**Background**

Press shops that make long sheet-metal body parts, such as roof rails and sills, check them against the drawing at many points. Hand gauges are slow, and a new gauge is needed for every part. These shops need a motor-driven bridge coordinate measuring machine with a touch probe, which runs its program unattended in a measuring room beside the presses.

**Goals**

- Measuring travel: 2,500 mm along the table, 900 mm across it and 800 mm in height, at up to 300 mm/s.
- The table carries 2,000 kg of work and fixtures.
- Parts 1,100 mm wide and 700 mm high pass through the bridge with the probe raised.
- Part tolerances are about ±0.5 mm, so the measuring error should stay within 0.05 mm at 18 to 22 °C.
- From full speed, a stop halts every axis within 100 mm. The probe must not fall if any supply fails.
- Dropped clips and burrs must not reach the long guide.

**Constraints**

- Volume: 20 machines a year.
- Space: 4,300 × 2,000 mm of floor and 3,600 mm of height. Mass without work: at most 7,000 kg.
- Table top 550 to 750 mm above the floor, for loading by hand and crane.
- Existing fixtures are held by M8 screws on a 250 mm grid.
- The bought indexing probe head has a shank of 14 mm. Head, probe and extensions weigh up to 4 kg.
- A separate control cabinet supplies 48 V and 24 V and reads the signals.
- The room has compressed air at 0.6 MPa through an 8 mm hose, at most 100 l/min of free air.
- The maker is a sheet-metal and machining job shop. It folds sheet up to 2,500 mm long, and cannot grind or lap guideways of machine length.

## Design

**Where the 0.05 mm goes**

Temperature takes the largest known share. Steel work on a granite machine differs by (11.5 − 6.5) × 10⁻⁶ × 2,500 mm × 2 K = 25 µm at the ends of the allowed range. Sag, guide errors and the probe share the other half. Errors that repeat can be mapped and corrected, so guides without stick-slip matter more than perfect straightness.

**Moving the bridge, not the work**

A moving table needs its own length plus its stroke: 2,500 + 2,500 = 5,000 mm, which exceeds the 4,300 mm of floor. It would also accelerate 2 t of work. The table therefore stands still and the bridge travels. A column runs on a guide beside the table, and a slim leg runs on the table top. The table is 3,600 mm long, and the machine about 3,850.

**Stone from outside, frame from the shop**

The shop can't finish a long guideway, so table, beam and ram come lapped from a granite works, with threaded bushes bonded in. A welded steel table would need the same outside grinding, and stress relief first.

The table is 350 mm thick. With 20 kN midway between supports 2,016 mm apart, it sags FL³/48EI = 10 µm (E = 70 GPa). At 250 mm it would sag 29 µm, over half the error allowed. The beam is 220 × 90 mm. About 65 kg of carriage and ram at midspan bends it 8 µm.

The table rests on three jacks, so an uneven floor can't twist it. Two more jacks stand 1 mm clear against tipping. The single front jack may see 50 kN, which is 142 MPa on the 353 mm² stress area of its M24 bolt.

**Floating, because the leg is 1.5 m from the guide**

Rolling guides would carry the bridge. But 10 N of drag under the leg, 1.5 m from the guide, twists the bridge by 15 N m, and reverses with every change of direction. Air pads remove that drag. There are 27: seven for the bridge, ten for the carriage and ten for the ram.

The long guide is a dovetail cut from the table, with flanks undercut by 20°. Four flank pads guide the saddle sideways and also pull it down. At the 790 N of their springs, each adds 790 × sin 20° = 270 N onto the top pads. A square rail would need extra pads underneath.

Each pad pivots on a ball stud. Where pads face each other across a guide, those on one side stand on disc springs, which set the preload without fine adjustment. The top pads are estimated to carry 1,800 N on 7 µm of film, which is still to be tested.

**A belt that only pulls**

A ball screw for the long axis would span about 3.2 m. At 25 mm diameter (22 mm core) it whirls near 590 rpm even with both ends clamped, and a 32 mm lead needs 560 rpm for 300 mm/s. Toothed belts avoid this. A leaf spring joins each belt to its slide, stiff along the pull and soft across it.

All three drives reduce 8:1 onto a 24-tooth pulley of 19.1 mm radius. For the bridge, 0.76 N m × 8 × 0.95 / 0.0191 m gives about 300 N. Against some 350 kg, rotors included, that is 0.86 m/s². Carriage and ram have 105 N each.

The bridge's belt is 25 mm wide and tightened to 600 N a strand. On an overhung shaft the front bearing would take 1,200 × 49 / 17.8 = 3,300 N, above the 2,360 N static rating of a 6001. This pulley therefore runs between two bearings, and the outer one takes 830 N. The other belts have 300 N a strand, which leaves 1,480 N on the front bearing, so their shafts stay overhung.

**A carriage wrapped round the beam**

The ram passes 12 mm in front of the beam. There is no room for pads between them, so the front pads stand to either side of the ram. Aluminium decks above and below the beam carry two rings of pads for the ram. Ram and tower tip the carriage forward by about 41 N m. The two rear pads sit 25 mm above the beam's middle, where their springs give 2 × 790 N × 25 mm = 40 N m the other way.

**Holding up the ram**

A counterweight would load the carriage with the ram's mass a second time. Instead, an air cylinder lies inside the ram's 50 mm bore, its rod hung from the tower. Its 691 mm² at 0.29 MPa bears the ram's 202 N. With 4 kg of head it needs 0.35 MPa, within the regulator's 0.4. If air or power fails, a 2 N m spring-applied brake holds 2 × 8 / 0.0191 = 840 N against 241 N.

**Stopping**

Low air or any stop button drops two relays. These cut the amplifiers and brake the bridge and carriage motors electrically. At each end of travel, an optical switch comes before a hydraulic absorber, or a rubber buffer for the ram. The bridge brings 16 J. If its motor still pushes at its 600 N peak over the 30 mm stroke, 18 J are added, and the absorber takes 44 J.

**Shapes for twenty a year**

- Base, column core and leg are cut, sawn and welded. Plates that meet stone or saddle are ground after welding.
- Guide walls and rims are folded in 1,800 mm lengths, within the 2,500 mm limit, and screwed on through slots, because hole errors add up over that length.
- The carriage's decks and plates and the saddle's pad brackets are milled aluminium. Pads are turned, except the oblong one under the leg, then engraved, hard anodised and lapped.
- The hood has curves that a brake can't fold. It is printed in two PA12 halves and bonded.
- Pairs of dowels set the column on the saddle, and the beam on column and leg. One of each pair enters a hole and the other a slot, so their distance needn't match exactly. The cable tray spans both uprights too. Plain holes would leave it only ±0.25 mm of play, so at the leg it has slots along the beam, which give ±1.25 mm.

**Air, cables and covers**

Cables and the air hose roll in one chain inside the guide housing, rise through the column, and reach the carriage by a second chain behind the beam. Small tubes run from pad to pad. Two bellows close the housing. The rear one works between 205 and 2,705 mm, and its bought range is 165 to 2,750.

**Building and servicing**

The table goes onto its jacks first. The saddle slides onto the dovetail from the chamfered front end with its sprung pads backed off. Next come drive, column core and housing, then beam and leg together. The carriage is built round the beam, and the ram is lowered through it. The column's outer side is a lid; with it off, the rest of the shell draws away over the table. The beam cover comes off without disturbing the chain.

**Check against the brief**

- Travel 2,500 × 900 × 800 mm: met. The hood keeps 21 mm from leg and column at the ends.
- Speed 300 mm/s: met by calculation; the motors turn at 1,200 rpm, and are rated for 200 W / 0.76 N m = 2,500 rpm or more.
- Table load 2,000 kg: met by calculation only for a load near the table's middle. In a front corner it would tip the table 1 mm onto a spare jack, so heavy work must stand centrally. The brief sets no such bound, so the buyer must still be asked; a refusal means moving the jacks. Painted lines engraved in the table bound 1,250 × 250 mm, in which the centre of a full load must lie; the operating instructions must still explain them. At the worst corner the load's 20 kN act 81 mm outside the line between two jacks and tip with 1.6 kN m. The table's own 52 kN act 220 mm inside it and hold with 11 kN m. The rubber between jacks and table will settle, so the machine needs levelling again.
- Passage 1,100 × 700 mm: met, with 1,216 mm of table beside the leg and 814 mm under the raised stylus.
- Error 0.05 mm: to be tested, after error mapping.
- Presses nearby: not shown. The natural frequency of the table on its rubber has to be set against the floor's measured vibration.
- Halt within 100 mm: to be tested; about 55 mm is expected for the bridge and 45 for the carriage. The ram's brake needs 1.8 J / (840 − 241) N = 3 mm, plus its delay, which is still to be worked out.
- Probe held on failure: met by calculation.
- Guide protected: to be tested. The bellows cover the dovetail, but a 7 mm slit stays open along each side of the column's foot. A 22 mm shelf below it should catch what falls in. The leg's track on the table top and the beam's guide faces have no bellows and need wiping. During an unattended run a clip on that track would meet the leg's pad: the leg needs a wiper, which isn't in the model yet.
- Space: met, at about 3,850 × 1,770 × 3,210 mm.
- Mass 7,000 kg: met on an estimate of 5,600 kg. The table alone is 5,300, so the sum may approach 6,000.
- Table height: met, 650 mm.
- M8 grid: met, 52 inserts at 250 mm.
- Head: met, with a bore for the 14 mm shank and 4 kg carried.
- Supply: motors, brake and valve use the cabinet's 48 V and 24 V. The probe head also needs 12 V from its own controller; the buyer has yet to say whether the cabinet can hold it.
- Air 100 l/min: to be tested. 27 pads at about 1 l/min and 49 for the cylinder at full speed make 76, or 83 with 4 kg of head.

Weak spots: the bridge is driven at one side only, so the flank pads, 580 mm apart, must resist its yaw. How far the leg lags at the drive's 600 N must be calculated before release. Pad films and belt ratings are calculated or typical values and need confirming.

design.py (build123d, millimetres) builds the pieces and their assembly, and ends with product, the parts list, where each made piece names the folder of its shop programs. Its other words: bodies: what moves as one, the first standing still; joins: how the copies of a body hold; joints: a tree, each at 0 in the pose drawn; stops: copies that meet at the end of a range; couples: gears, screws, belts and cables; cables: drawn only; order: each copy with the way it comes from, and how far; show: about six seconds of the product at work; slings: cloth or cord fast to two bodies; carries: the load of its use; yearly: how many are made in a year; spec: the ratings, loads, sizes and flows of such a product; drives: what moves each axis; tools: tool points with their payload. Part 1 of 5:

FILE: design.py
"""Moving-bridge coordinate measuring machine on air bearings, 900 x 2500 x 800 mm of travel.

x runs along the table (the machine's Y axis), y across it (its X axis), z up.
"""
import math

from build123d import *


UP, DOWN, FRONT, REAR, OUT, IN = (0, 0, 1), (0, 0, -1), (1, 0, 0), (-1, 0, 0), (0, 1, 0), (0, -1, 0)
ON_FLOOR, HANGING = (Align.CENTER, Align.CENTER, Align.MIN), (Align.CENTER, Align.CENTER, Align.MAX)
SIDES = (-1, 1)


def frame(origin, z, x=None):
    """A place whose z points the given way."""
    return Location(Plane(origin=origin, z_dir=z, x_dir=x))


def spots(way, points):
    """Places of screws or holes: heads toward way, shanks away from it."""
    return [frame(p, way) for p in points]


def on(frames, places):
    return [f * p for f in frames for p in places]


def within(own, places):
    return [own.inverse() * p for p in places]


def sunk(places, depth):
    return [p * Pos(0, 0, -depth) for p in places]


def flipped(places):
    return [p * Rot(180, 0, 0) for p in places]


def tan(degrees):
    return math.tan(math.radians(degrees))


# Screws: coarse pitch, clearance hole, and ISO 4762 head and key
PITCH = {2: 0.4, 3: 0.5, 4: 0.7, 5: 0.8, 6: 1, 8: 1.25, 10: 1.5, 12: 1.75, 20: 2.5, 24: 3}
CLEAR = {3: 3.4, 4: 4.5, 5: 5.5, 6: 6.6, 8: 9, 10: 11, 12: 13.5}
COARSE = {4: 4.8, 5: 5.8}  # ISO 273, coarse series
COUNTERBORE = {3: 6.5, 6: 11, 8: 15, 12: 20}
CAP_HEAD = {3: (5.5, 2.5), 4: (7, 3), 5: (8.5, 4), 6: (10, 5), 8: (13, 6), 10: (16, 8), 12: (18, 10)}
BUTTON_HEAD = {3: (5.7, 1.65, 2), 4: (7.6, 2.2, 2.5), 5: (9.5, 2.75, 3), 8: (14, 4.4, 5)}
CLINCH = {3: (4.2, 6.3, 1.5), 4: (5.4, 7.9, 2)}  # self-clinching nuts: hole, body, height
WASHER_D, WASHER_T = 24, 2.5  # ISO 7089 M12
DOWEL, DOWEL_L, DOWEL_TIGHT, DOWEL_FREE, LEAD_IN = 6, 20, 5.98, 6.02, 0.4
LARGE_DOWEL, LARGE_DOWEL_L, LARGE_TIGHT, LARGE_FREE = 8, 30, 7.98, 8.02
# Of two dowels that stand far apart or go into stone, one enters a hole and the other a slot
DOWEL_SLOT, LARGE_SLOT, DOWEL_SLIDE = (6.04, 13), (8.04, 18), 2  # width +-0.02 and depth of each, and their straight

# Stock sheet and plate
SKIN, HOUSING_T, CORNER_T, ANGLE_T, CORE_T, FLANGE_T = 1.52, 1.9, 2.66, 3.04, 4.76, 19.05
SPRING_T, RIB_T = 0.76, 12.7
FACED_T = 18.6  # a flange that is ground flat after welding

# Travel of the three axes from the place as drawn, and the gap left to each buffer
Y_RANGE, X_RANGE, Z_RANGE, OVERRUN = (-600, 1900), (-416, 484), (-140, 660), {"Y": 6, "X": 4, "Z": 6}

# Granite table, with the dovetail that guides the bridge
TABLE_L, TABLE_W, TABLE_T, TABLE_Z, STONE_EDGE = 3600, 1300, 350, 650, 2
END, SLAB_Z = TABLE_L / 2, TABLE_Z - TABLE_T
LEDGE_Y, LEDGE_Z = 1610, 416
GUIDE_Y, GUIDE_Z, GUIDE_W, GUIDE_LEAN = 1540, 536, 190, 20
GRID, GRID_X, GRID_Y, GRID_COLUMNS, GRID_ROWS = 250, 1550, 225, 13, 4
# Engraved lines bound where the centre of a full load may lie; they run midway between inserts and stay open at the corners
LOAD_X, LOAD_Y, LOAD_LINE, LOAD_OPEN = (-575, 675), (600, 850), (3, 0.5), 20  # LOAD_LINE: width and depth
INSERT_D, INSERT_L, INSERT_THREAD, INSERT_DOWN, INSERT_GLUE = 15, 30, 20, 0.5, 0.1
SLAB = Pos(0, 0, SLAB_Z)
INSERTS = spots(UP, [(GRID_X - GRID * i, GRID_Y + GRID * k, TABLE_Z - INSERT_DOWN) for i in range(GRID_COLUMNS) for k in range(GRID_ROWS)])

# Plinth: a welded tube frame with round corner posts and set-back panels
PLINTH_L, PLINTH_W, PLINTH_Y, PLINTH_Z, PLINTH_H = 2950, 1500, 770, 10, 270
CORNER_W, CORNER_R, PANEL_BACK, PANEL_GAP = 175, 65, 20, 1
RAIL_W, RAIL_H, RAIL_WALL, RAIL_R = 101.6, 152.4, 4.76, 9.5
RAIL_BACK = PANEL_BACK + SKIN
FRAME_L, FRAME_W, RAIL_Z = PLINTH_L - 2 * RAIL_BACK, PLINTH_W - 2 * RAIL_BACK, FLANGE_T + RAIL_H / 2
CROSS_L = FRAME_W - 2 * RAIL_W
SIDE_SCREWS, END_SCREWS, PANEL_ROWS = (-1200, -400, 400, 1200), (-480, 480), (-45, 45)
PANEL_SLIDE = 2  # the screws at the ends of a side panel sit in slots, which their heads cover
PLINTH = Pos(0, PLINTH_Y, 0)
LONG_RAILS = [PLINTH * Rot(0, 0, a) * Pos(0, (RAIL_W - FRAME_W) / 2, RAIL_Z) for a in (0, 180)]
END_RAILS = [PLINTH * Rot(0, 0, a) * Pos(0, (RAIL_W - FRAME_L) / 2, RAIL_Z) for a in (90, 270)]
PANEL_SEAT = Pos(0, -RAIL_W / 2, 0) * Rot(90, 0, 0)

# Three jacks 22% in from the table's ends, and two more against tipping
JACK_X, JACK_Y, JACK_M, JACK_HOLE = 1008, 520, 24, 25
JACK_PLATE_W, JACK_PLATE_L, FLOOR_PLATE, JACK_HEAD = 110, 140, 160, 15
DISH_D, DISH_T, DISH_BORE, DISH_DEPTH, ISOLATOR_D, ISOLATOR_T, TIP_GAP = 150, 24, 42.5, 4, 146, 10, 1
JACK_RAILS = [PLINTH * Pos(s * JACK_X, 0, RAIL_Z) * Rot(0, 0, 90) for s in SIDES]
JACKS = [PLINTH * Pos(x, y, 0) for x, y in ((-JACK_X, -JACK_Y), (-JACK_X, JACK_Y), (JACK_X, 0))]
TIP_JACKS = [PLINTH * Pos(JACK_X, s * JACK_Y, 0) for s in SIDES]
DISH_Z = SLAB_Z - ISOLATOR_T - DISH_T

# Guide housing: walls and rims in two lengths each, as the brake is 2500 long
HOUSING_Y, HOUSING_Z, OPENING_W = 1725, 656, 244
SHELF_DOWN, SHELF_W, RIM_FLANGE, WALL_FLANGE_Y, WALL_SCREW_Y, RIM_SCREW_Z = 28, 22, 62, 1565, 1585, 608
HOUSING_SCREWS, CAP_LAP, CAP_SCREW_IN = (-800, 0, 800), 22, 12
HOUSING_SLIDE = 3  # walls and rims are screwed to stone and brackets through slots along the table
REAR_CAP_L, REAR_COVER_L, REAR_COVER_Y, REAR_COVER_Z, REAR_COVER_LIP = 250, 165, 500, 648, 20
WALLS = [Pos(s * END / 2, HOUSING_Y, SLAB_Z) for s in SIDES]
RIMS = [Pos(s * END / 2, TABLE_W, HOUSING_Z) for s in SIDES]
WALL_SCREWS = spots(DOWN, [(s * x, WALL_SCREW_Y - HOUSING_Y, -HOUSING_T) for s in SIDES for x in (360, 800)])
RIM_SCREWS = spots(OUT, [(x, HOUSING_T, RIM_SCREW_Z - HOUSING_Z) for x in HOUSING_SCREWS])
# Three brackets under the stone stand behind each wall, and a splice keeps the two flush: a lean of 100 N moves the top by 1 at most
WALL_BRACKET_X, WALL_BRACKET_H, WALL_BRACKET_W, WALL_FOOT_L, WALL_FOOT_T, WALL_HEEL, WALL_KNEE = (-720, 0, 720), 320, 16, 195, 30, (-43, -12), (55, 80)
WALL_BRACKETS = [Pos(x, 0, 0) for x in WALL_BRACKET_X]
WALL_FOOT_SCREWS, WALL_TOP_SCREW = spots(DOWN, [(0, y, -WALL_FOOT_T) for y in (-180, -130)]), frame((0, 0, 305), OUT)
SPLICE, SPLICE_L, SPLICE_W = frame((0, HOUSING_Y - HOUSING_T, HOUSING_Z - 50), OUT, FRONT), 80, 30
SPLICE_SCREWS = spots(UP, [(s * 20, 0, HOUSING_T) for s in SIDES])
CAP_SCREW_YS, CAP_UNDER_YS = (1360, 1692), (1640, 1700)
CAP_SCREWS = {s: spots(UP, [(s * (END - CAP_SCREW_IN), y, HOUSING_Z + HOUSING_T) for y in CAP_SCREW_YS])
              + spots(DOWN, [(s * (END - CAP_SCREW_IN), y, SLAB_Z - 2 * HOUSING_T) for y in CAP_UNDER_YS]) for s in SIDES}
FRONT_CAP, REAR_CAP = Pos(END, TABLE_W, SLAB_Z), Pos(-END, TABLE_W, SLAB_Z)
REAR_COVER = Pos(-END, REAR_COVER_Y, REAR_COVER_Z)

# Service panel behind the table: sockets, interlock board and air unit
SERVICE_Y, SERVICE_W, SERVICE_H, SERVICE_FLANGE = 860, 660, 300, 100
SERVICE = Pos(-END, SERVICE_Y, REAR_COVER_Z - SKIN)
SERVICE_SCREWS = spots(REAR, [(-HOUSING_T, s * 305, z) for s in SIDES for z in (-35, -255)])
REAR_COVER_SCREWS = spots(UP, [(-80, y, SKIN) for y in (-290, 0, 290)])
SOCKET_D, SOCKET_NUT, INLET_D, BUTTON_D = {"Control": 22, "Signal": 36, "Power": 28}, 4, 16, 22  # three shells, so that no plug fits another's socket
SOCKETS = dict(zip(SOCKET_D, spots(DOWN, [(-60, y, -SERVICE_H) for y in (130, 190, 250)])))
AIR_INLET = frame((-60, -290, -SERVICE_H), DOWN)
AIR_UNIT = frame((-HOUSING_T, -130, -120), REAR, OUT)
AIR_UNIT_L, AIR_UNIT_OUT, AIR_UNIT_FOOT = 220, 35, 3
AIR_UNIT_SCREWS = spots(UP, [(s * 22, -40, AIR_UNIT_FOOT) for s in SIDES])
STOP_BUTTON = frame((-END - 185, HOUSING_Y + HOUSING_T, 620), OUT)
BOARD_T, BOARD_UP, BOARD_HOLE = 1.6, 10, 3.2
INTERLOCK_L, INTERLOCK_W, JUNCTION_L, JUNCTION_W, BOARD_EDGE = 200, 100, 120, 60, 5
INTERLOCK_SCREWS = spots(UP, [(a * (INTERLOCK_L / 2 - BOARD_EDGE), b * (INTERLOCK_W / 2 - BOARD_EDGE), BOARD_T) for a in (-1, 0, 1) for b in SIDES])
JUNCTION_SCREWS = spots(UP, [(a * (JUNCTION_L / 2 - BOARD_EDGE), b * (JUNCTION_W / 2 - BOARD_EDGE), BOARD_T) for a in SIDES for b in SIDES])
PLUG_H = 9
INTERLOCK_PLUGS = {"control": (58, -38), "stop": (20, -38), "pressure": (58, 38), "valve": (76, 38), "limit 1": (-30, -38), "limit 2": (-17, -38),
                   "amplifiers": (-66, -38), "motor": (-78, 38), "trunk": (-40, 38)}
JUNCTION_PLUGS = {"power in": (-8, 21), "motor": (-39, 21), "power on": (28, 21), "brake": (31, 7), "signal in": (-14, 6), "signal on": (-1.3, -9),
                  "encoder": (-40, -24), "scale 1": (-19, -24), "scale 2": (4, -24), "limit 1": (24, -24), "limit 2": (36, -24)}
INTERLOCK = frame((-HOUSING_T - BOARD_UP, 150, -110), REAR, IN)

# Air pads: each stands on its guide at z = 0 with its port toward +x
# A jet feeds a ring groove through a cross of grooves. At 0.5 MPa, with their own dishing counted, the pads touch at 3750 N (Y top), 1900 (Y flank and leg), 1100 (X) and 390 (Z).
# At rest they carry up to 1800 N on 6.9 um of film (Y top), 790 on 9.4 (flank), 1200 on 5.2 (leg), 790 on 4.2 (X) and 210 on 5.4 (Z).
# At a drive's peak force or on a shock absorber a Y top pad takes 2850 N on 3.3 um, and a Z pad 50 to 370 N on 1.7 um or more.
FILM, PAD_H, PAD_GAP, Y_PAD_D, X_PAD_D, Z_PAD_D, LEG_PAD_L, LEG_PAD_W = 0.01, 18, 22, 100, 60, 36, 110, 70
Y_TOP_PAD_D, Y_TOP_PAD_H = 120, 32
PAD_BORE, PAD_POCKET, PORT_M, PORT_Z, PORT_DEPTH, GALLERY_D, GALLERY_LONGEST = 16.2, 8.5, 5, 5.5, 6, 4.2, 58.7
PORT_FLAT, PORT_FLAT_H = 0.8, 10  # the face on which the tee's gasket seals
PADS = {"Y top pad": (Y_TOP_PAD_D / 2 - PORT_FLAT, Y_TOP_PAD_H), "Y pad": (Y_PAD_D / 2 - PORT_FLAT, PAD_H), "X pad": (X_PAD_D / 2 - PORT_FLAT, PAD_H),
        "Z pad": (Z_PAD_D / 2 - PORT_FLAT, PAD_H), "Leg pad": (LEG_PAD_L / 2, PAD_H)}  # how far out the port lies, and the height
JET_D, JET_L, JET_BORE, JET_GLUE, GROOVE_SHARE, LEG_PAD_LAND = 3, 3, 0.15, 0.1, 0.75, 11
GROOVE, Z_GROOVE = 0.09, 0.05  # depth of the grooves and of the jet below the lapped face, +0/-0.01: with deeper ones a pad hammers
SEAT_D, SEAT_RELIEF, SEATS = 16, 3, {"Ball seat": (5, 3.5), "Spring seat": (3.6, 4.5)}  # thickness, and radius of the cone
HEAVY, MIDDLE, LIGHT = "Heavy disc springs", "Disc springs", "Light disc springs"
STACK_H = {None: 0, HEAVY: 2.1, MIDDLE: 1.6, LIGHT: 1.82}
STUD_M, STUD_PITCH, STUD_BALL, STUD_NECK, STUD_L, STUD_KEY, STUD_SOCKET, STUD_PILOT = 12, 1.25, 8, 4, 40, 6, 6, (6.1, 8)
STUD_GROOVE_D, STUD_GROOVE = 5.5, (1, 3.5)
KEEPER_X, KEEPER_W, KEEPER_SLOT, KEEPER_SCREW = (-15, 6.5), 12, 5.9, Pos(-12, 0, SPRING_T)
TEE_OUT, TEE_Z, TEE_L, TEE_D = 9, 13.5, 28, 9
HOSE, BALANCE_TUBE, TUBE, COLLET = 8, 6, 4, 0.4

# Reduction unit: shaft on z, motor toward +x, foot toward +y
# X and Z belts are tightened to 300 N a strand, which puts 1480 N on the front bearing (static rating 2360).
# The Y belt has 600 N a strand, so its pulley runs between the bearings: 830 N on the outboard one, for 30000 h at full speed.
SMALL_TEETH, LARGE_TEETH, MOTOR_CENTRES, DRIVE_TEETH = 16, 128, 119.9, 24  # HTD 3M belt 480 long; HTD 5M main belts
DRIVE_R = DRIVE_TEETH * 5 / (2 * math.pi)
BELT_PITCH, BELT_BACK, BELT_T, Y_BELT_W, BELT_W = 5, 1.17, 3.8, 25, 15
DRIVE_X, DRIVE_Y, DRIVE_T, DRIVE_STEP_X, DRIVE_THIN = (-35, 165), (-42, 76), 30, 66, 8
BEARING_BORE, BEARING_D, BEARING_W, BEARING_Z, BEARING_LIP, COLLAR_D = 12, 28, 8, 4, 24, 15.5  # 6001-2RS
BEARING_SEAT, JOURNAL_D, SHAFT_D = BEARING_D + 0.01, BEARING_BORE + 0.01, BEARING_BORE - 0.01  # H7, m5, g6: only the turning ring is tight
END_FLOAT = 0.2
COLLAR_Z, JOURNAL_Z = (BEARING_Z + BEARING_W, DRIVE_T - BEARING_W - END_FLOAT), (BEARING_Z - 1, DRIVE_T + 1)
SHAFT_Z, RETAINER_D, RETAINER_PCD = (-22, 62), 58, 48
WHEEL_Z, PULLEY_Z, PULLEY_HUB, PULLEY_FLANGE, WHEEL_SCREW_Z = -11, 34, 8, 1.5, -15
KEY_W, KEY_L, KEY_FLOOR, KEY_ROOF = 4, 16, BEARING_BORE / 2 - 2.5, BEARING_BORE / 2 + 1.8  # DIN 6885
KEYS = [frame((KEY_FLOOR, 0, z), FRONT, UP) for z in (WHEEL_Z, PULLEY_Z + 1 + KEY_L / 2)]
MOTOR_PCD, MOTOR_PILOT, MOTOR_SHAFT, MOTOR_SLIDE = 40, 25, 8, 3
Y_MOTOR_D, Y_MOTOR_L, MOTOR_D, MOTOR_L, ENCODER_L, BRAKE_D, BRAKE_L = 80, 160, 63, 125, 25, 76, 32
MOTOR_SEAT = Pos(MOTOR_CENTRES, 0, DRIVE_THIN)
MOTOR_SCREWS = [Pos(MOTOR_CENTRES, 0, 0) * Rot(0, 0, a) * frame((MOTOR_PCD / 2, 0, 0), DOWN) for a in range(0, 360, 90)]
RETAINER_SCREWS = [Rot(0, 0, a) * Pos(RETAINER_PCD / 2, 0, DRIVE_T + ANGLE_T) for a in (30, 150, 270)]
DRIVE_FOOT_HOLES = spots(OUT, [(x, DRIVE_Y[1], DRIVE_T / 2) for x in (5, 55)])
DRIVE_FACE_HOLES = [Pos(-25, 66, 0), Pos(150, 66, 0), Pos(155, -32, 0)]
EAR_X, EAR_T, EAR_R = (-54, 86), 10, 6
EAR_SCREWS = spots(IN, [(x, DRIVE_Y[1] - EAR_T, z) for x, z in ((-47, 12), (78, 19))])
OUTBOARD_BORE, OUTBOARD_D, OUTBOARD_W, OUTBOARD_Z, OUTBOARD_LIP = 10, 30, 9, 74, 26  # 6200-2RS
OUTBOARD_SEAT, OUTBOARD_JOURNAL_D, Y_SHAFT_END = OUTBOARD_D + 0.01, OUTBOARD_BORE + 0.01, OUTBOARD_Z + OUTBOARD_W + 0.5  # H7, m5
YOKE_W, YOKE_FRONT, YOKE_ROOM, YOKE_CHEEK, YOKE_TOP = 80, 24, 48, 73.5, 87
YOKE_SCREWS = spots(UP, [(-32, 12, YOKE_TOP), (32, 12, YOKE_TOP), (0, -33, YOKE_TOP)])
YOKE_DOWELS = spots(UP, [(s * 30, -28, DRIVE_T) for s in SIDES])
IDLER_PLATE_L, IDLER_PLATE_W, IDLER_PLATE_T, IDLER_SLIDE, IDLER_SCREW_Y, IDLER_SHOULDER = 48, 76, 12, 12, 28, 2
IDLER_SCREWS = spots(UP, [(0, s * IDLER_SCREW_Y, IDLER_PLATE_T) for s in SIDES])
TENSION_SCREWS = spots(FRONT, [(IDLER_PLATE_L / 2, s * IDLER_SCREW_Y, IDLER_PLATE_T / 2) for s in SIDES])
SPACER_D, DRIVE_SPACER_L = 12.7, 25


def belt_z(width):
    """The main belt's middle above the reduction unit's back."""
    return PULLEY_Z + PULLEY_HUB + PULLEY_FLANGE + width / 2 + 1


def idler_l(width):
    return width + 2 + 2 * PULLEY_FLANGE + 2 * IDLER_SHOULDER


# Elastic belt link: the belt's back lies on z = 0 and runs along x
JAW_L, JAW_W, JAW_T, JAW_SLOT, LEAF_T, LEAF_REACH, LEAF_WAIST, LINK_SCREW_Y, POST_T = 31, 48, 9, 29, SPRING_T, 45, 20, 18.5, 24
JAW_GRIP, JAW_TEETH, JAW_GROOVE = 1.55, 6, 3.6  # the belt is 1.74 thick between its teeth
JAW_SCREWS = spots(UP, [(a * 8, b * LINK_SCREW_Y, LEAF_T + ANGLE_T) for a in SIDES for b in SIDES])
LEAF_SCREWS = spots(DOWN, [(LEAF_REACH, s * LINK_SCREW_Y, 0) for s in SIDES])

# End stops: a block on z = 0 whose buffer and switch look toward +x
# The switch trips 1 past the end of travel. At 300 mm/s the ram brings 1.8 J, for which its rubber buffer gives 5.
STOP_W, STOP_FOOT, STOP_H, STOP_T, STOP_LINE, STOP_APART = 48, 40, 46, 10, 31, 11
BUFFER_D, BUFFER_L, BUFFER_M, BUFFER_STUD, SWITCH_M, SWITCH_OUT, SWITCH_L = 25, 20, 6, 18, 8, 5, 35
STOP_SCREWS = spots(UP, [(x, 0, STOP_T) for x in (-18, -30)])
BUFFER_SEAT, SWITCH_SEAT = frame((0, -STOP_APART, STOP_LINE), FRONT), frame((0, STOP_APART, STOP_LINE), FRONT)
# Bridge and carriage bring 16 and 3.9 J with their rotors; hydraulic shock absorbers stop them with 630 and 310 N, which their pads bear
ABSORBERS = {"Y": (30, 158, 50), "X": (15, 103, 31)}  # stroke, whole length, and height of the axis
ABSORBER_M, ABSORBER_PITCH, ABSORBER_OUT, ABSORBER_ROD, ABSORBER_CAP, ABSORBER_NUT = 20, 1.5, 12, 6, (16, 10), (26, 8)
BLOCK_Y, BLOCK_FOOT, BLOCK_WALL, BLOCK_OVER, BLOCK_SWITCH_Y = (-27, 46), 50, 16, 17, 36
BLOCK_SCREWS = spots(UP, [(-30, s * 19, STOP_T) for s in SIDES])
ABSORBER_SEATS = {axis: frame((0, 0, line), FRONT) for axis, (_, _, line) in ABSORBERS.items()}
SWITCH_SEATS = {"Z": SWITCH_SEAT, **{axis: Pos(0, BLOCK_SWITCH_Y, 0) * seat for axis, seat in ABSORBER_SEATS.items()}}
STOP_GAP = {"Z": BUFFER_L + OVERRUN["Z"], **{axis: ABSORBER_OUT + stroke + ABSORBER_CAP[1] + OVERRUN[axis] for axis, (stroke, _, _) in ABSORBERS.items()}}

# Cable chains: the fixed end lies on z = 0 and the chain runs toward +x, then back above itself
CHAIN_W, CHAIN_H, CHAIN_SIDE, CHAIN_BAR, CHAIN_PITCH, CHAIN_END, CHAIN_LANE, CHAIN_DRIVER = 50, 23, 5, 3, 30, 30, 14, 20
CHAIN_NUTS = spots(DOWN, [(CHAIN_END / 2, s * 11, 0) for s in SIDES])
DRIVER_NUTS = spots(DOWN, [(CHAIN_END / 2 + s * 8, CHAIN_W / 2 + 11, 0) for s in SIDES])

# Tape scales and read heads: a head stands over its scale on z = 0 and reads along x
SCALE_W, SCALE_T, READER_GAP = 6, 0.2, 1
END_CLAMP_L, END_CLAMP_T = 15, 0.8  # bonded to the stone, so that the tape grows with it
READER_L, READER_W, READER_H = 44, 27, 16
READER_TOP = READER_GAP + READER_H
READER_HOLES = spots(UP, [(s * 15, 0, READER_TOP) for s in SIDES])
MANIFOLD_L, MANIFOLD_W, MANIFOLD_H, MANIFOLD_PITCH, REGULATOR_W, REGULATOR_H = 84, 24, 20, 11, 36, 40
MANIFOLD_SCREWS = spots(UP, [(s * 36, 8.5, MANIFOLD_H) for s in SIDES])
REGULATOR_SCREWS = spots(UP, [(s * 24, 0, 3) for s in SIDES])

# Bridge: beam, leg and column
BEAM_X, BEAM_Z, BEAM_L, BEAM_H, BEAM_T = -550, 1820, 1655, 220, 90
BEAM_REAR, BEAM_MID_X, BEAM_MID_Z = BEAM_X - BEAM_T, BEAM_X - BEAM_T / 2, BEAM_Z + BEAM_H / 2
BEAM = Pos(BEAM_MID_X, 0, BEAM_Z)
STRIP_W, STRIP_T = 54, 1.9
X_SCALE_Z, X_SCALE_L = -75, 1020  # on the beam's lapped rear face
LEG_L, LEG_W, LEG_WALL, LEG_R, LEG_Z = 165.1, 82.55, 3.175, 6.35, 654
LEG = Pos(BEAM_X - LEG_L / 2, LEG_W / 2, LEG_Z)
LEG_FOOT_L, LEG_PLAY, LEG_WINDOW_D, LEG_WINDOW_Z = 100, 0.1, 50, 718
LEG_PAD = frame((BEAM_X - LEG_L / 2, LEG_W / 2, TABLE_Z), UP, REAR)
LEG_FOOT = Pos(BEAM_X - LEG_L / 2, LEG_W / 2, TABLE_Z + PAD_GAP)
LEG_HEAD = Pos(BEAM_X - LEG_L / 2, LEG_W / 2, BEAM_Z - FACED_T)
LEG_WINDOW = frame((BEAM_X - LEG_L / 2, LEG_W, LEG_WINDOW_Z), OUT)  # key and spanner reach the pad's stud here
LEG_HOSE = (-692, 62)
BOLT_DOWN, BOLT_APART = 38, 22
LEG_BOLTS = spots(UP, [(BEAM_MID_X + s * BOLT_APART, LEG_W / 2, BEAM_Z + BEAM_H - BOLT_DOWN) for s in SIDES])
COLUMN_BOLTS = spots(UP, [(BEAM_MID_X + s * BOLT_APART, GUIDE_Y + k * 60, BEAM_Z + BEAM_H - BOLT_DOWN) for s in SIDES for k in SIDES])
LEG_DOWELS, COLUMN_DOWELS = (spots(UP, [(BEAM_MID_X, y + s * apart / 2, BEAM_Z) for s in SIDES]) for y, apart in ((LEG_W / 2, 48), (GUIDE_Y, 160)))
COLUMN_X, COLUMN_W, COLUMN_Z, COLUMN_H = -650, 230, 660, 1158
FOOT_L, TOE_H, HEEL_H, INSTEP, ANKLE = 800, 62, 58, (285, 100), (-312, 68)
BACK_R, BACK_START, BACK_TURN = 3250, 140, 18
COLUMN = Pos(COLUMN_X, GUIDE_Y, COLUMN_Z)
BACK_KNEE = BACK_START + BACK_R * tan(BACK_TURN / 2)
COLUMN_FRONT = [(FOOT_L / 2, 0), (FOOT_L / 2, TOE_H), INSTEP, (BEAM_X - COLUMN_X, COLUMN_H)]
COLUMN_BACK = [(ANKLE[0] + (COLUMN_H - BACK_KNEE) * tan(BACK_TURN), COLUMN_H), (ANKLE[0], BACK_KNEE), ANKLE, (-FOOT_L / 2, HEEL_H), (-FOOT_L / 2, 0)]
SHELL_UP = 20
SHELL_INNER_SCREWS = spots(IN, [(-103, -COLUMN_W / 2, 26)])
SHELL_OUTER_SCREWS = spots(OUT, [(x, COLUMN_W / 2, z) for x, z in ((-160, 120), (160, 120), (-70, 1050), (50, 1050))])
LUG_W, SHELL_LUG_Z, SHELL_LUG_TURN = 22, (160, 820), (1, 12)
FRONT_LEAN = math.degrees(math.atan2(INSTEP[0] - COLUMN_FRONT[-1][0], COLUMN_H - INSTEP[1]))
SHELL_LUGS = on([COLUMN * frame((0, COLUMN_W / 2 - SKIN, 0), OUT, FRONT)],
                [Pos(INSTEP[0] - (z - INSTEP[1]) * tan(FRONT_LEAN), -z) * Rot(0, 0, 180 - FRONT_LEAN) * Pos(SKIN, 0) for z in SHELL_LUG_Z]
                + [Pos(ANKLE[0] + BACK_R + SKIN, -BACK_START) * Rot(0, 0, a) * Pos(-BACK_R, 0) for a in SHELL_LUG_TURN])
LUG_SCREW = Pos(LUG_W / 2, 0, SKIN)
BEAM_COVER_L, BEAM_COVER_R, BEAM_COVER_TOP = 210, 110, 95
BEAM_COVER = Pos(BEAM_REAR, 0, BEAM_Z)
TRAY_SLOT, TRAY_SLOT_Y, TRAY_LIP, TRAY_END = 62, (50, 1424), 32, 2.5
TRAY_SLIDE = 2  # the tray's screws at the leg sit in slots along the beam, which their heads cover
BEAM_COVER_SCREWS = spots(REAR, [(-BEAM_COVER_L, BEAM_L / 2 + k * 480, 18) for k in (-1.5, -0.5, 0.5, 1.5)])
LEG_TRAY_SCREWS = spots(UP, [(x, 18, BEAM_Z + HOUSING_T) for x in (-660, -695)])
COLUMN_TRAY_SCREWS = spots(UP, [(-706, y, BEAM_Z + HOUSING_T) for y in (1504, 1556)])
RISER, RISER_D, BUSH_D, BUSH_BORE, BUSH_L, BUSH_FLANGE = (-738, 1530), 34.2, 34, 30, 26, (42, 2)

# Saddle on the dovetail and the column's welded core
SADDLE_L, SADDLE_W, SADDLE_T, SADDLE_GAP, Y_PAD_X, FLANK_DOWN = 690, 316, 28, 36, 290, 62
Y_TOP_PAD_X = Y_PAD_X + (Y_TOP_PAD_D - Y_PAD_D) / 2  # so that one tube runs straight through three tees
SADDLE = Pos(COLUMN_X, GUIDE_Y, GUIDE_Z + SADDLE_GAP)
SADDLE_TOP = GUIDE_Z + SADDLE_GAP + SADDLE_T
WAY_L, WAY_Y = 64, (30, 140)
FLANK = Pos(0, GUIDE_W / 2, -SADDLE_GAP) * Rot(-90 - GUIDE_LEAN, 0, 0) * Pos(0, FLANK_DOWN, 0)
BRACKET_W, BRACKET_T, BRACKET_TOE, BRACKET_Y, BRACKET_H, BRACKET_SCREW_Y = 54, 22, 24, (113, SADDLE_W / 2), 50, 143
BRACKETS = [SADDLE * Pos(a * Y_PAD_X, 0, 0) * Rot(0, 0, turn) for turn in (180, 0) for a in SIDES]
BRACKET_SCREWS = spots(UP, [(s * 14, BRACKET_SCREW_Y, SADDLE_T) for s in SIDES])
BRACKET_DOWELS = spots(UP, [(s * 18, 123, 0) for s in SIDES])
Y_TOP_PADS = [SADDLE * frame((s * Y_TOP_PAD_X, 0, -SADDLE_GAP), UP, (-s, 0, 0)) for s in SIDES]
Y_INNER_PADS = [BRACKETS[0] * FLANK * Rot(0, 0, 180), BRACKETS[1] * FLANK]
Y_OUTER_PADS = [BRACKETS[2] * FLANK, BRACKETS[3] * FLANK * Rot(0, 0, 180)]
CORE_FOOT_L, CORE_FOOT_W, CORE_LOW, CORE_HIGH, CORE_HEAD_X = 540, 204, (-220, 220), (-114, 88), (-122, 95)
CORE_W, CORE_H = COLUMN_W - 2 * (SKIN + SHELL_UP), BEAM_Z - SADDLE_TOP - 2 * FACED_T
CORE_FOOT = Pos(COLUMN_X, GUIDE_Y, SADDLE_TOP)
CORE = CORE_FOOT * Pos(0, 0, FACED_T)
CORE_HEAD = CORE * Pos(0, 0, CORE_H)
CORE_BOLTS = spots(UP, [(a * 248, b * 70, FACED_T) for a in SIDES for b in SIDES])
CORE_DOWELS = spots(UP, [(s * 248, 0, 0) for s in SIDES])
CORE_WAY_Y = (-10, 82)
BELLOWS_W, BELLOWS_H, BELLOWS_FOLDS, BELLOWS_LIP = 236, 24, 88, 200
BELLOWS_Z = HOUSING_Z - SHELF_DOWN + HOUSING_T
BELLOWS_ANGLES = [Pos(COLUMN_X + s * SADDLE_L / 2, GUIDE_Y, SADDLE_TOP) * Rot(0, 0, 90 - 90 * s) for s in SIDES]
BELLOWS_SCREWS = spots(UP, [(-18, s * 60, HOUSING_T) for s in SIDES])
BELLOWS_END, BELLOWS_END_DOWN = frame((-END, GUIDE_Y, GUIDE_Z), REAR, IN), 40
BELLOWS_END_SCREWS = spots(UP, [(s * 50, -25, HOUSING_T) for s in SIDES])
Y_SCALE_Y, Y_SCALE_L = GUIDE_Y - 80, 2660
Y_READER = Pos(COLUMN_X + Y_PAD_X, Y_SCALE_Y, GUIDE_Z)
Y_MANIFOLD = SADDLE * frame((125, 135, 0), DOWN, FRONT)
Y_ARM = SADDLE * Pos(150, SADDLE_W / 2, SADDLE_T)
Y_CHAIN_X, Y_CHAIN_Y, Y_CHAIN_R, Y_CHAIN_BEND = 130, 1650, 48, 370
Y_CHAIN, Y_CHAIN_FREE = Pos(Y_CHAIN_X, Y_CHAIN_Y, SLAB_Z), Y_ARM.position.X - CHAIN_END / 2 - Y_CHAIN_X
Y_DRIVER = Y_CHAIN * Pos(Y_CHAIN_FREE, 0, 2 * Y_CHAIN_R)
Y_CHAIN_SCREWS, Y_DRIVER_SCREWS = sunk(on([Y_CHAIN], CHAIN_NUTS), -HOUSING_T), sunk(on([Y_DRIVER], DRIVER_NUTS), -HOUSING_T)
Y_ARM_W, Y_ARM_H, Y_ARM_SHELF = 50, SADDLE_TOP - SLAB_Z - 2 * Y_CHAIN_R + HOUSING_T, 20
Y_ARM_SCREWS = spots(OUT, [(s * 14, HOUSING_T, -SADDLE_T / 2) for s in SIDES])
Y_STOPS = [frame((COLUMN_X + reach + s * (SADDLE_L / 2 + STOP_GAP["Y"]), GUIDE_Y, GUIDE_Z), UP, (-s, 0, 0)) for s, reach in zip(SIDES, Y_RANGE)]

# Y drive behind the table
Y_SHAFT_Z, Y_IDLER_X, Y_FOOT_T, Y_FOOT_L, Y_FOOT_W = 470, 1739, 18, 110, 110
Y_BELT_Y = TABLE_W + IDLER_PLATE_T + idler_l(Y_BELT_W) / 2
Y_DRIVE = frame((-END - Y_FOOT_T - DRIVE_Y[1], Y_BELT_Y - belt_z(Y_BELT_W), Y_SHAFT_Z), OUT, UP)
Y_CENTRES = Y_IDLER_X + END + Y_FOOT_T + DRIVE_Y[1]
Y_IDLER = frame((Y_IDLER_X, TABLE_W, Y_SHAFT_Z), OUT, FRONT)
Y_FOOT = frame((-END, Y_DRIVE.position.Y - 22, Y_SHAFT_Z + 30), REAR, UP)
Y_FOOT_SCREWS = spots(UP, [(s * 42, y, Y_FOOT_T - 8) for s in SIDES for y in (-42, -8)])
Y_LINK = Pos(COLUMN_X - LEAF_REACH - 80, Y_BELT_Y, Y_SHAFT_Z + DRIVE_R + BELT_BACK)
Y_POST = Y_LINK * Pos(LEAF_REACH, 0, LEAF_T)
Y_POST_H, Y_POST_Y, Y_POST_TOE = GUIDE_Z + SADDLE_GAP - Y_POST.position.Z, (52, 100), 24
Y_POST_SCREWS = spots(UP, [(0, y, Y_POST_H + SADDLE_T) for y in (63, 89)])

# Carriage: its origin lies on the ram's axis, at the height of the beam's middle
RAM_X, RAM_Y, RAM_W, RAM_Z = -498, 720, 80, 987
CARRIAGE = Pos(RAM_X, RAM_Y, BEAM_MID_Z)
FACE_X, BACK_X, TOP_Z = BEAM_X - RAM_X, BEAM_REAR - RAM_X, BEAM_H / 2 + PAD_GAP
PLATE_T, DECK_T, DECK_X, DECK_Y, DECK_NOSE, DECK_SHELF, RAM_WINDOW = 18, 24, (-197, 43), 170, 83, 125, 96
X_PAD_Y, X_PAD_Z, FRONT_PLATE_W, REAR_PLATE_W, REAR_WINDOW = 120, 68, 96, 320, (44, 170)
DECK_TOP = TOP_Z + DECK_T
TOP_DECK, BOTTOM_DECK = CARRIAGE * Pos(0, 0, TOP_Z), CARRIAGE * Pos(0, 0, -DECK_TOP)
FRONT_PLATES = [CARRIAGE * frame((FACE_X + PAD_GAP, s * X_PAD_Y, 0), FRONT, OUT) for s in SIDES]
REAR_PLATE = CARRIAGE * frame((BACK_X - PAD_GAP, 0, 0), REAR, IN)
X_FRONT_PADS = [CARRIAGE * frame((FACE_X, s * X_PAD_Y, k * X_PAD_Z), FRONT, (0, s, 0)) for s in SIDES for k in SIDES]
X_REAR_Z = 25  # so far up, the rear pads' springs cancel the 41 N m with which ram and tower tip the carriage forward
X_REAR_PADS = [CARRIAGE * frame((BACK_X, s * X_PAD_Y, X_REAR_Z), REAR, (0, s, 0)) for s in SIDES]
X_TOP_PAD_Y = 146  # outside the Z drive, where key and spanner reach the studs
X_TOP_PADS, X_BOTTOM_PADS = ([CARRIAGE * frame((FACE_X - BEAM_T / 2, s * y, k * BEAM_H / 2), (0, 0, k), (0, s, 0)) for s in SIDES] for k, y in ((1, X_TOP_PAD_Y), (-1, X_PAD_Y)))
FRONT_EDGE_HOLES, REAR_EDGE_HOLES = ({k: spots((0, k, 0), [(x, k * TOP_Z, PLATE_T / 2) for x in xs]) for k in SIDES} for xs in ((-30, 30), (-140, -45, 45, 140)))
FRONT_DOWELS, REAR_DOWELS = ({k: spots((0, k, 0), [(x, k * TOP_Z, PLATE_T / 2) for x in xs]) for k in SIDES} for xs in ((0,), (-95, 95)))
DECK_GRIP = DECK_T - 9
DECK_SCREWS = {k: sunk(on(FRONT_PLATES, FRONT_EDGE_HOLES[k]) + on([REAR_PLATE], REAR_EDGE_HOLES[k]), -DECK_GRIP) for k in SIDES}
DECK_DOWELS = {k: on(FRONT_PLATES, FRONT_DOWELS[k]) + on([REAR_PLATE], REAR_DOWELS[k][:1]) for k in SIDES}
DECK_REAR_DOWELS = {k: within(deck, flipped(on([REAR_PLATE], REAR_DOWELS[k]))) for k, deck in zip(SIDES, (BOTTOM_DECK, TOP_DECK))}
X_READER = CARRIAGE * frame((BACK_X, 0, X_SCALE_Z), REAR, OUT)
X_STOPS = [frame((BEAM_REAR, RAM_Y + reach + s * (REAR_PLATE_W / 2 + STOP_GAP["X"]), 1992), REAR, (0, -s, 0)) for s, reach in zip(SIDES, X_RANGE)]

# X drive behind the beam
X_SHAFT_Y, X_SHAFT_Z, X_IDLER_Y = 1475, 1902, 50
X_DRIVE = frame((BEAM_REAR - DRIVE_SPACER_L, X_SHAFT_Y, X_SHAFT_Z), REAR, OUT)
IDLER_BLOCK_L = DRIVE_SPACER_L + belt_z(BELT_W) - idler_l(BELT_W) / 2 - IDLER_PLATE_T
X_IDLER = frame((BEAM_REAR - IDLER_BLOCK_L, X_IDLER_Y, X_SHAFT_Z), REAR, IN)
IDLER_BLOCK, IDLER_BLOCK_GRIP = X_IDLER * Pos(0, 0, -IDLER_BLOCK_L), 15
IDLER_BLOCK_X, IDLER_BLOCK_SCREWS = (-IDLER_PLATE_L / 2, 42), spots(UP, [(x, 0, IDLER_BLOCK_GRIP) for x in (-14, 32)])  # their bushes lie to either side of the leg's bolt
X_BELT_X = BEAM_REAR - DRIVE_SPACER_L - belt_z(BELT_W)
X_LINK = frame((X_BELT_X, RAM_Y - LEAF_REACH, X_SHAFT_Z + DRIVE_R + BELT_BACK), UP, OUT)
X_POST = Pos(X_BELT_X, RAM_Y, X_LINK.position.Z + LEAF_T)
X_POST_H, X_POST_X = 44, (-25, BEAM_REAR - PAD_GAP - PLATE_T - X_BELT_X)
X_POST_SCREWS = spots(REAR, [(X_POST_X[0], 0, z) for z in (24, 36)])
X_ARM = CARRIAGE * Pos(BACK_X - PAD_GAP - PLATE_T, 0, 100)
X_CHAIN_X, X_CHAIN_Y, X_CHAIN_R, X_CHAIN_BEND = -792, 790, 75, 330
X_CHAIN, X_CHAIN_FREE = frame((X_CHAIN_X, X_CHAIN_Y, BEAM_Z + HOUSING_T), UP, IN), X_CHAIN_Y - RAM_Y - 10
X_DRIVER = X_CHAIN * Pos(X_CHAIN_FREE, 0, 2 * X_CHAIN_R)
X_CHAIN_SCREWS, X_DRIVER_SCREWS = sunk(on([X_CHAIN], CHAIN_NUTS), -HOUSING_T), sunk(on([X_DRIVER], DRIVER_NUTS), -HOUSING_T)
X_ARM_W, X_ARM_H, X_ARM_L = 40, X_ARM.position.Z - X_CHAIN.position.Z - 2 * X_CHAIN_R + HOUSING_T, 84
X_ARM_SCREWS = spots(REAR, [(-HOUSING_T, s * 11, -12) for s in SIDES])
BRIDGE_BOARD = frame((BEAM_REAR - BOARD_UP, 1572, 2005), REAR, IN)

# Ram, its two pad rings, and the tower that carries the balance cylinder
RAM_L, RAM_BORE, RAM_SCREW, HEAD_FLANGE_T, RAM_CAP_T = 1410, 50, 29, 16, 18
RAM = Pos(RAM_X, RAM_Y, RAM_Z + HEAD_FLANGE_T)
RAM_CAP = RAM * Pos(0, 0, RAM_L)
RAM_CORNERS = [(a * RAM_SCREW, b * RAM_SCREW) for a in SIDES for b in SIDES]
RAM_CAP_SCREWS = spots(UP, [(x, y, RAM_CAP_T - 7) for x, y in RAM_CORNERS])
HEAD_FLANGE_SCREWS = spots(DOWN, [(x, y, 7) for x, y in RAM_CORNERS])
Z_SCALE_X, Z_SCALE_Z, Z_SCALE_L = 22, 1245, 960
RING_H, RING_SCREW, RING_CORNER, Z_PAD_APART = 44, 66, 20, 20
RING_IN = RAM_W / 2 + PAD_GAP
RINGS = [CARRIAGE * Pos(0, 0, DECK_TOP), CARRIAGE * Pos(0, 0, -DECK_TOP) * Rot(180, 0, 0)]
RING_SCREWS = spots(UP, [(a * RING_SCREW, b * RING_SCREW, RING_H) for a in SIDES for b in SIDES])
RING_DOWELS = spots(DOWN, [(s * 42, s * (RING_IN + PLATE_T / 2), 0) for s in SIDES])
RING_FRONT = [frame((RAM_W / 2, s * Z_PAD_APART, RING_H / 2), FRONT, UP) for s in SIDES]
RING_SIDES = [frame((0, s * RAM_W / 2, RING_H / 2), (0, s, 0), UP) for s in SIDES]
RING_REAR = [frame((-RAM_W / 2, 0, RING_H / 2), REAR, UP)]
Z_READER = CARRIAGE * frame((Z_SCALE_X, -RAM_W / 2, 82), IN, UP)
Z_ANGLE = CARRIAGE * Pos(Z_SCALE_X, -RAM_W / 2 - READER_TOP, TOP_Z)
Z_ANGLE_FOOT, Z_ANGLE_H, Z_ANGLE_SLIDE = 36, 74, 3
Z_ANGLE_SCREWS = spots(DOWN, [(s * 7, -25, -ANGLE_T) for s in SIDES])
MAST_W, MAST_L, MAST_REAR, MAST_FRONT, CROWN_T, CROWN_X, CROWN_Y = 25.4, 1088, (-114, 32), (24, 106), 12, (-126, 40), 120
MASTS = [CARRIAGE * Pos(x, s * y, DECK_TOP) for x, y in (MAST_REAR, MAST_FRONT) for s in SIDES]
CROWN = CARRIAGE * Pos(0, 0, DECK_TOP + MAST_L)
Z_STOPS = [frame((RAM_X + MAST_FRONT[0], RAM_Y - MAST_FRONT[1] + MAST_W / 2, RAM_CAP.position.Z + RAM_CAP_T / 2 + reach + s * (RAM_CAP_T / 2 + STOP_GAP["Z"])), OUT, (0, 0, -s)) for s, reach in zip(SIDES, Z_RANGE)]
Z_SHAFT_X, Z_BACK_Y, Z_CENTRES, HANGER_H, HANGER_T = -67, 118, 980, 56, 24
Z_DRIVE = CARRIAGE * frame((Z_SHAFT_X, Z_BACK_Y, DECK_TOP + DRIVE_Y[1]), IN, REAR)
Z_BELT_Y = Z_BACK_Y - belt_z(BELT_W)
HANGER_Y = Z_BELT_Y + idler_l(BELT_W) / 2 + IDLER_PLATE_T
Z_IDLER = CARRIAGE * frame((Z_SHAFT_X, HANGER_Y, DECK_TOP + DRIVE_Y[1] + Z_CENTRES), IN, UP)
HANGER = CROWN * Pos(Z_SHAFT_X, HANGER_Y, 0)
HANGER_SCREWS = spots(UP, [(s * 22, HANGER_T / 2, CROWN_T) for s in SIDES])
Z_LINK = RAM_CAP * frame((Z_SHAFT_X + DRIVE_R + BELT_BACK, Z_BELT_Y, RAM_CAP_T / 2 - LEAF_REACH), FRONT, UP)
RAM_CAP_X, RAM_CAP_Y = (Z_SHAFT_X + DRIVE_R + BELT_BACK + LEAF_T, 46), (-74, Z_BELT_Y + JAW_W / 2)
CYLINDER_BORE, CYLINDER_D, CYLINDER_L, CYLINDER_ROD, CYLINDER_FLANGE = 32, 35, 880, 12, (34, 84, 12)
CYLINDER_VENT = 5  # the room under the piston breathes into the ram's bore
CYLINDER = RAM_CAP * Pos(0, 0, RAM_CAP_T)

CYLINDER_SCREWS = spots(UP, [(0, s * 34, CYLINDER_FLANGE[2]) for s in SIDES])
ROD_M, DAMPER_D, DAMPER_T, DAMPER_SET, PROBE_WAY = 10, 28, 4, 3.6, 21.5
TIE_AT, TIE_APART, TIE_W, TIE_T = (-90, -87), 24, 4.8, 1.3
CARRIAGE_BOARD = CARRIAGE * frame((88, -107, -TOP_Z + BOARD_UP), UP, OUT)
CARRIAGE_MANIFOLD = CARRIAGE * frame((108, 105, -TOP_Z), UP, OUT)
REGULATOR = CARRIAGE * Pos(88, 0, -TOP_Z)
DECK_WAY, DECK_WAY_D = (RAM_W / 2 + TEE_Z, 96), 11  # for the lower ring's air

# Tower cover, collar and hood
TOWER_R, TOWER_FRONT, TOWER_TOP, STEP_X, STEP_Z = 145, 113, 1280, -242, 302
TOWER_REAR = MAST_REAR[0] - MAST_W / 2 - SKIN
TOWER_LOW, TONGUE_X, TONGUE_Z, TOWER_LUG_L, TOWER_LUG_LEG = 170, 48, 10, 40, 28
TOWER_SCREWS = spots(REAR, [(TOWER_REAR, s * MAST_REAR[1], z) for s in SIDES for z in (480, 1100)])
TOWER_LUGS = [CARRIAGE * frame((TOWER_REAR + SKIN, s * (TOWER_R - SKIN), p.position.Z), REAR, (0, -s, 0)) for s in SIDES for p in TOWER_SCREWS[:2]]
HOOD_W, HOOD_H, HOOD_REAR, HOOD_BROW, HOOD_RAKE, HOOD_NOSE_R, HOOD_EDGE_R = 400, 344, -202, 62, 22, 55, 12
HOOD_SLOT_X, HOOD_SLOT_H, HOOD_GAP = -33, 237, 2
HOOD_WALL, HOOD_RIB, HOOD_BOSS = 3, 14, 12
HOOD_SCREWS = spots(UP, [(x, s * 164, HOOD_H / 2) for s in SIDES for x in (-150, 20)])
COLLAR_UP, COLLAR_H = 70, 68
COLLAR = CARRIAGE * Pos(0, 0, -DECK_TOP - COLLAR_UP - SKIN)
COLLAR_SCREWS = spots(DOWN, [(x, s * 110, 0) for s in SIDES for x in (-140, 20)])

# Motorised indexing head with its touch probe
SHANK_D, SHANK_L, NECK_D, NECK_H, HEAD_W, HEAD_H, KNUCKLE_D, TILT_DOWN, WHEEL_W = 14, 40, 46, 12, 62, 50, 62, 89, 22
PROBE_D, PROBE_L, PROBE_NOSE, STYLUS_L, RUBY_D = 13.2, 38, 34, 20, 3
HEAD = Pos(RAM_X, RAM_Y, RAM_Z)
TILT = HEAD * Pos(0, 0, -TILT_DOWN)

# Reference sphere on one of the table's inserts
SPHERE = Pos(GRID_X - 3 * GRID, GRID_Y + 2 * GRID, TABLE_Z)
SPHERE_D, SPHERE_Z, SPHERE_BASE_D, SPHERE_BASE_H, PILLAR_D, PILLAR_WAIST, PILLAR_TIP, PILLAR_H, PILLAR_BARREL = 25, 166, 44, 22, 34, 22, 13, 108, (14, 56)
KNOB = SPHERE * frame((SPHERE_BASE_D / 2, 0, 13), FRONT)

# The pressing that is being measured: x, y, height of its crown, width and depth of its channel
PRESSING_AT = Pos(-600, 650, TABLE_Z)
PRESSING = [(-490, 40, 22, 50, 22), (-400, 5, 70, 50, 26), (-250, -20, 112, 55, 30), (-100, -25, 135, 60, 34), (80, -20, 146, 90, 50), (270, 0, 115, 130, 55), (400, 30, 68, 160, 50), (490, 45, 40, 170, 40)]


# ---------------------------------------------------------------- features that the pieces share

def drill(d, depth, places):
    with Locations(*places):
        Cylinder(d / 2, depth, align=HANGING, mode=Mode.SUBTRACT)


def bore(d, depth, places):
    """A fitting hole with a lead-in chamfer."""
    drill(d, depth, places)
    with Locations(*places):
        Cone(d / 2, d / 2 + LEAD_IN, LEAD_IN, align=HANGING, mode=Mode.SUBTRACT)


def slot(width, slide, places, depth):
    with BuildSketch(*[Plane(p) for p in places]) as sketch:
        SlotCenterToCenter(slide, width)
    extrude(sketch.sketch, -depth, mode=Mode.SUBTRACT)


def dowel_slot(width, depth, pair):
    """The seat of a pair's second dowel: a slot with a lead-in, which points at the first and leaves their distance free."""
    first, second = pair
    mouth = frame(second.position, Plane(second).z_dir, first.position - second.position)
    slot(width, DOWEL_SLIDE, [mouth], depth)
    with BuildSketch(Plane(mouth)) as sketch:
        SlotCenterToCenter(DOWEL_SLIDE, width + 2 * LEAD_IN)
    extrude(sketch.sketch, -LEAD_IN, taper=45, mode=Mode.SUBTRACT)


def clear(m, grip, places, counterbore=0, series=CLEAR):
    """Clearance holes under screw heads, with a counterbore above the head's seat."""
    drill(series[m], grip + 0.4, sunk(places, -0.2))
    if counterbore:
        drill(COUNTERBORE[m], counterbore, sunk(places, -counterbore))


def clear_slots(m, grip, places, slide, along=FRONT):
    """Clearance slots under screw heads."""
    slot(CLEAR[m], slide, [frame(p.position, Plane(p).z_dir, along) for p in places], grip)


def tap(m, depth, places):
    """Blind threads, drilled three pitches deeper."""
    drill(m, depth, places)
    drill(round(m - PITCH[m] + 0.01, 1), depth + 3 * PITCH[m], places)


def tap_through(m, thickness, places):
    drill(m, thickness + 0.4, sunk(places, -0.2))


def clinch_holes(m, places):
    drill(CLINCH[m][0], HOUSING_T + 0.4, sunk(places, -0.2))


def threads(m, depth, places, male=False, pitch=None):
    return [{"male": male, "d": m, "pitch": pitch or PITCH[m], "from": list(p.position), "to": list(q.position)} for p, q in zip(places, sunk(places, depth))]


def path(points, radii):
    """The edges of a line through points whose inner corners are rounded."""
    points, edges = [Vector(*p) for p in points], []
    last = points[0]
    for before, corner, after, r in zip(points, points[1:], points[2:], radii):
        a, b = (before - corner).normalized(), (after - corner).normalized()
        half = math.radians(a.get_angle(b)) / 2
        start, stop = corner + a * (r / math.tan(half)), corner + b * (r / math.tan(half))
        if (start - last).length > 1e-6:
            edges.append(Edge.make_line(last, start))
        if r:
            edges.append(Edge.make_three_point_arc(start, corner + (a + b).normalized() * (r / math.sin(half) - r), stop))
        last = stop
    return edges + ([Edge.make_line(last, points[-1])] if (points[-1] - last).length > 1e-6 else [])


def outline(points, radii, plane=Plane.XY):
    """A closed face through points, with a radius at each of them."""
    start = (Vector(*points[0]) + Vector(*points[-1])) / 2
    face = Face(Wire(path([tuple(start), *points, tuple(start)], radii)))
    return plane * (face if face.normal_at().Z > 0 else -face)


def bent(points, t, radii=None, plane=Plane.XY):
    """The section of a bent sheet that lies on the left of the line through points; radii are inside radii, one thickness if not given."""
    points = [Vector(*p) for p in points]
    lefts = [Vector(0, 0, 1).cross(b - a).normalized() for a, b in zip(points, points[1:])]
    mitres = [(a + b) / (1 + a.dot(b)) for a, b in zip(lefts, lefts[1:])]
    others = [p + n * t for p, n in zip(points, [lefts[0], *mitres, lefts[-1]])]
    turns = [a.cross(b).Z > 0 for a, b in zip(lefts, lefts[1:])]
    radii = [r or t for r in radii or [t] * len(turns)]
    near = path([tuple(p) for p in points], [r + t * left for r, left in zip(radii, turns)])
    far = path([tuple(p) for p in others], [r + t * (not left) for r, left in zip(radii, turns)])
    face = Face(Wire([*near, Edge.make_line(points[-1], others[-1]), *far, Edge.make_line(others[0], points[0])]))
    return plane * (face if face.normal_at().Z > 0 else -face)


def box(xs, ys, r=0, plane=Plane.XY):
    return outline([(xs[0], ys[0]), (xs[1], ys[0]), (xs[1], ys[1]), (xs[0], ys[1])], [r] * 4, plane)


def both(half):
    return -half, half


def dee(r, rear, plane=Plane.XY):
    """The tower's section: round in front, square behind."""
    front = TOWER_FRONT - TOWER_R + r
    return outline([(rear, -r), (front, -r), (front, r), (rear, r)], [0, r, r, 0], plane)


def turned(points):
    """Half the section of a round piece on z, as (radius, height)."""
    return outline(points, [0] * len(points), Plane.XZ)


def hexagon(flats, z=0):
    r = flats / math.sqrt(3)
    return outline([(r * math.cos(k * math.pi / 3), r * math.sin(k * math.pi / 3)) for k in range(6)], [0] * 6, Plane.XY.offset(z))


# ---------------------------------------------------------------- base

def rail(length, screws=(), jacks=()):
    with BuildPart() as part:
        with BuildSketch(Plane.YZ):
            RectangleRounded(RAIL_W, RAIL_H, RAIL_R)
            RectangleRounded(RAIL_W - 2 * RAIL_WALL, RAIL_H - 2 * RAIL_WALL, RAIL_R - RAIL_WALL, mode=Mode.SUBTRACT)
        extrude(amount=length / 2, both=True)
        if screws:
            tap_through(5, RAIL_WALL, spots(IN, [(x, -RAIL_W / 2, z) for x in screws for z in PANEL_ROWS]))
        if jacks:
            drill(JACK_HOLE, 2 * RAIL_WALL, spots(UP, [(x, 0, RAIL_H / 2) for x in jacks]))
    return part.part


def make_long_rail():
    return rail(FRAME_L, screws=SIDE_SCREWS)


def make_end_rail():
    return rail(CROSS_L, screws=END_SCREWS)


def make_jack_rail():
    return rail(CROSS_L, jacks=(-JACK_Y, 0, JACK_Y))


def make_floor_plate():
    with BuildPart() as part:
        extrude(box(both(FLOOR_PLATE / 2), both(FLOOR_PLATE / 2), 10), FLANGE_T)
    return part.part


def make_jack_plate():
    with BuildPart() as part:
        extrude(box(both(JACK_PLATE_W / 2), both(JACK_PLATE_L / 2), 10), FLANGE_T)
        tap_through(JACK_M, FLANGE_T, [Pos(0, 0, FLANGE_T)])
    return part.part


def make_jack_dish():
    r = DISH_D / 2
    with BuildPart() as part:
        revolve(turned([(0, DISH_DEPTH), (DISH_BORE / 2, DISH_DEPTH), (DISH_BORE / 2, 0.5), (DISH_BORE / 2 + 0.5, 0), (r - 30, 0), (r, 10), (r, DISH_T), (0, DISH_T)]))
    return part.part


def make_isolator():
    with BuildPart() as part:
        Cylinder(ISOLATOR_D / 2, ISOLATOR_T, align=ON_FLOOR)
    return part.part


def make_corner_post():
    with BuildPart() as part:
        line = [(-CORNER_W, RAIL_BACK), (-CORNER_W, 0), (0, 0), (0, CORNER_W), (-RAIL_BACK, CORNER_W)]
        extrude(bent(line, CORNER_T, [None, CORNER_R - CORNER_T, None]), PLINTH_H)
    return part.part


def panel(length, screws, slots=()):
    with BuildPart() as part:
        extrude(box(both(length / 2 - CORNER_W - PANEL_GAP), (PLINTH_Z - RAIL_Z, PLINTH_Z + PLINTH_H - RAIL_Z), 2), SKIN)
        clear(5, SKIN, spots(UP, [(x, y, SKIN) for x in screws for y in PANEL_ROWS]))
        if slots:
            clear_slots(5, SKIN, spots(UP, [(x, y, SKIN) for x in slots for y in PANEL_ROWS]), PANEL_SLIDE)
    return part.part


def make_side_panel():
    first, *inner, last = SIDE_SCREWS
    return panel(PLINTH_L, inner, slots=(first, last))


def make_end_panel():
    return panel(PLINTH_W, END_SCREWS)


SLAB_THREADS = [(4, 14, within(SLAB, sunk(on([SERVICE * AIR_UNIT], AIR_UNIT_SCREWS), AIR_UNIT_FOOT + HOUSING_T))),
                (5, 14, within(SLAB, sunk(on(WALLS, WALL_SCREWS) + on(RIMS, RIM_SCREWS) + on([SERVICE], SERVICE_SCREWS) + on([BELLOWS_END], BELLOWS_END_SCREWS), HOUSING_T))),
                (6, 18, within(SLAB, sunk(on([Y_IDLER], IDLER_SCREWS), IDLER_PLATE_T) + sunk(on(Y_STOPS, BLOCK_SCREWS), STOP_T) + sunk(on(on(WALLS, WALL_BRACKETS), WALL_FOOT_SCREWS), WALL_FOOT_T))),
                (8, 20, within(SLAB, sunk(on([Y_FOOT], Y_FOOT_SCREWS), Y_FOOT_T - 8)))]
SLAB_RELIEFS = within(SLAB, sunk(on([SERVICE * INTERLOCK], INTERLOCK_SCREWS), BOARD_T + BOARD_UP + HOUSING_T))
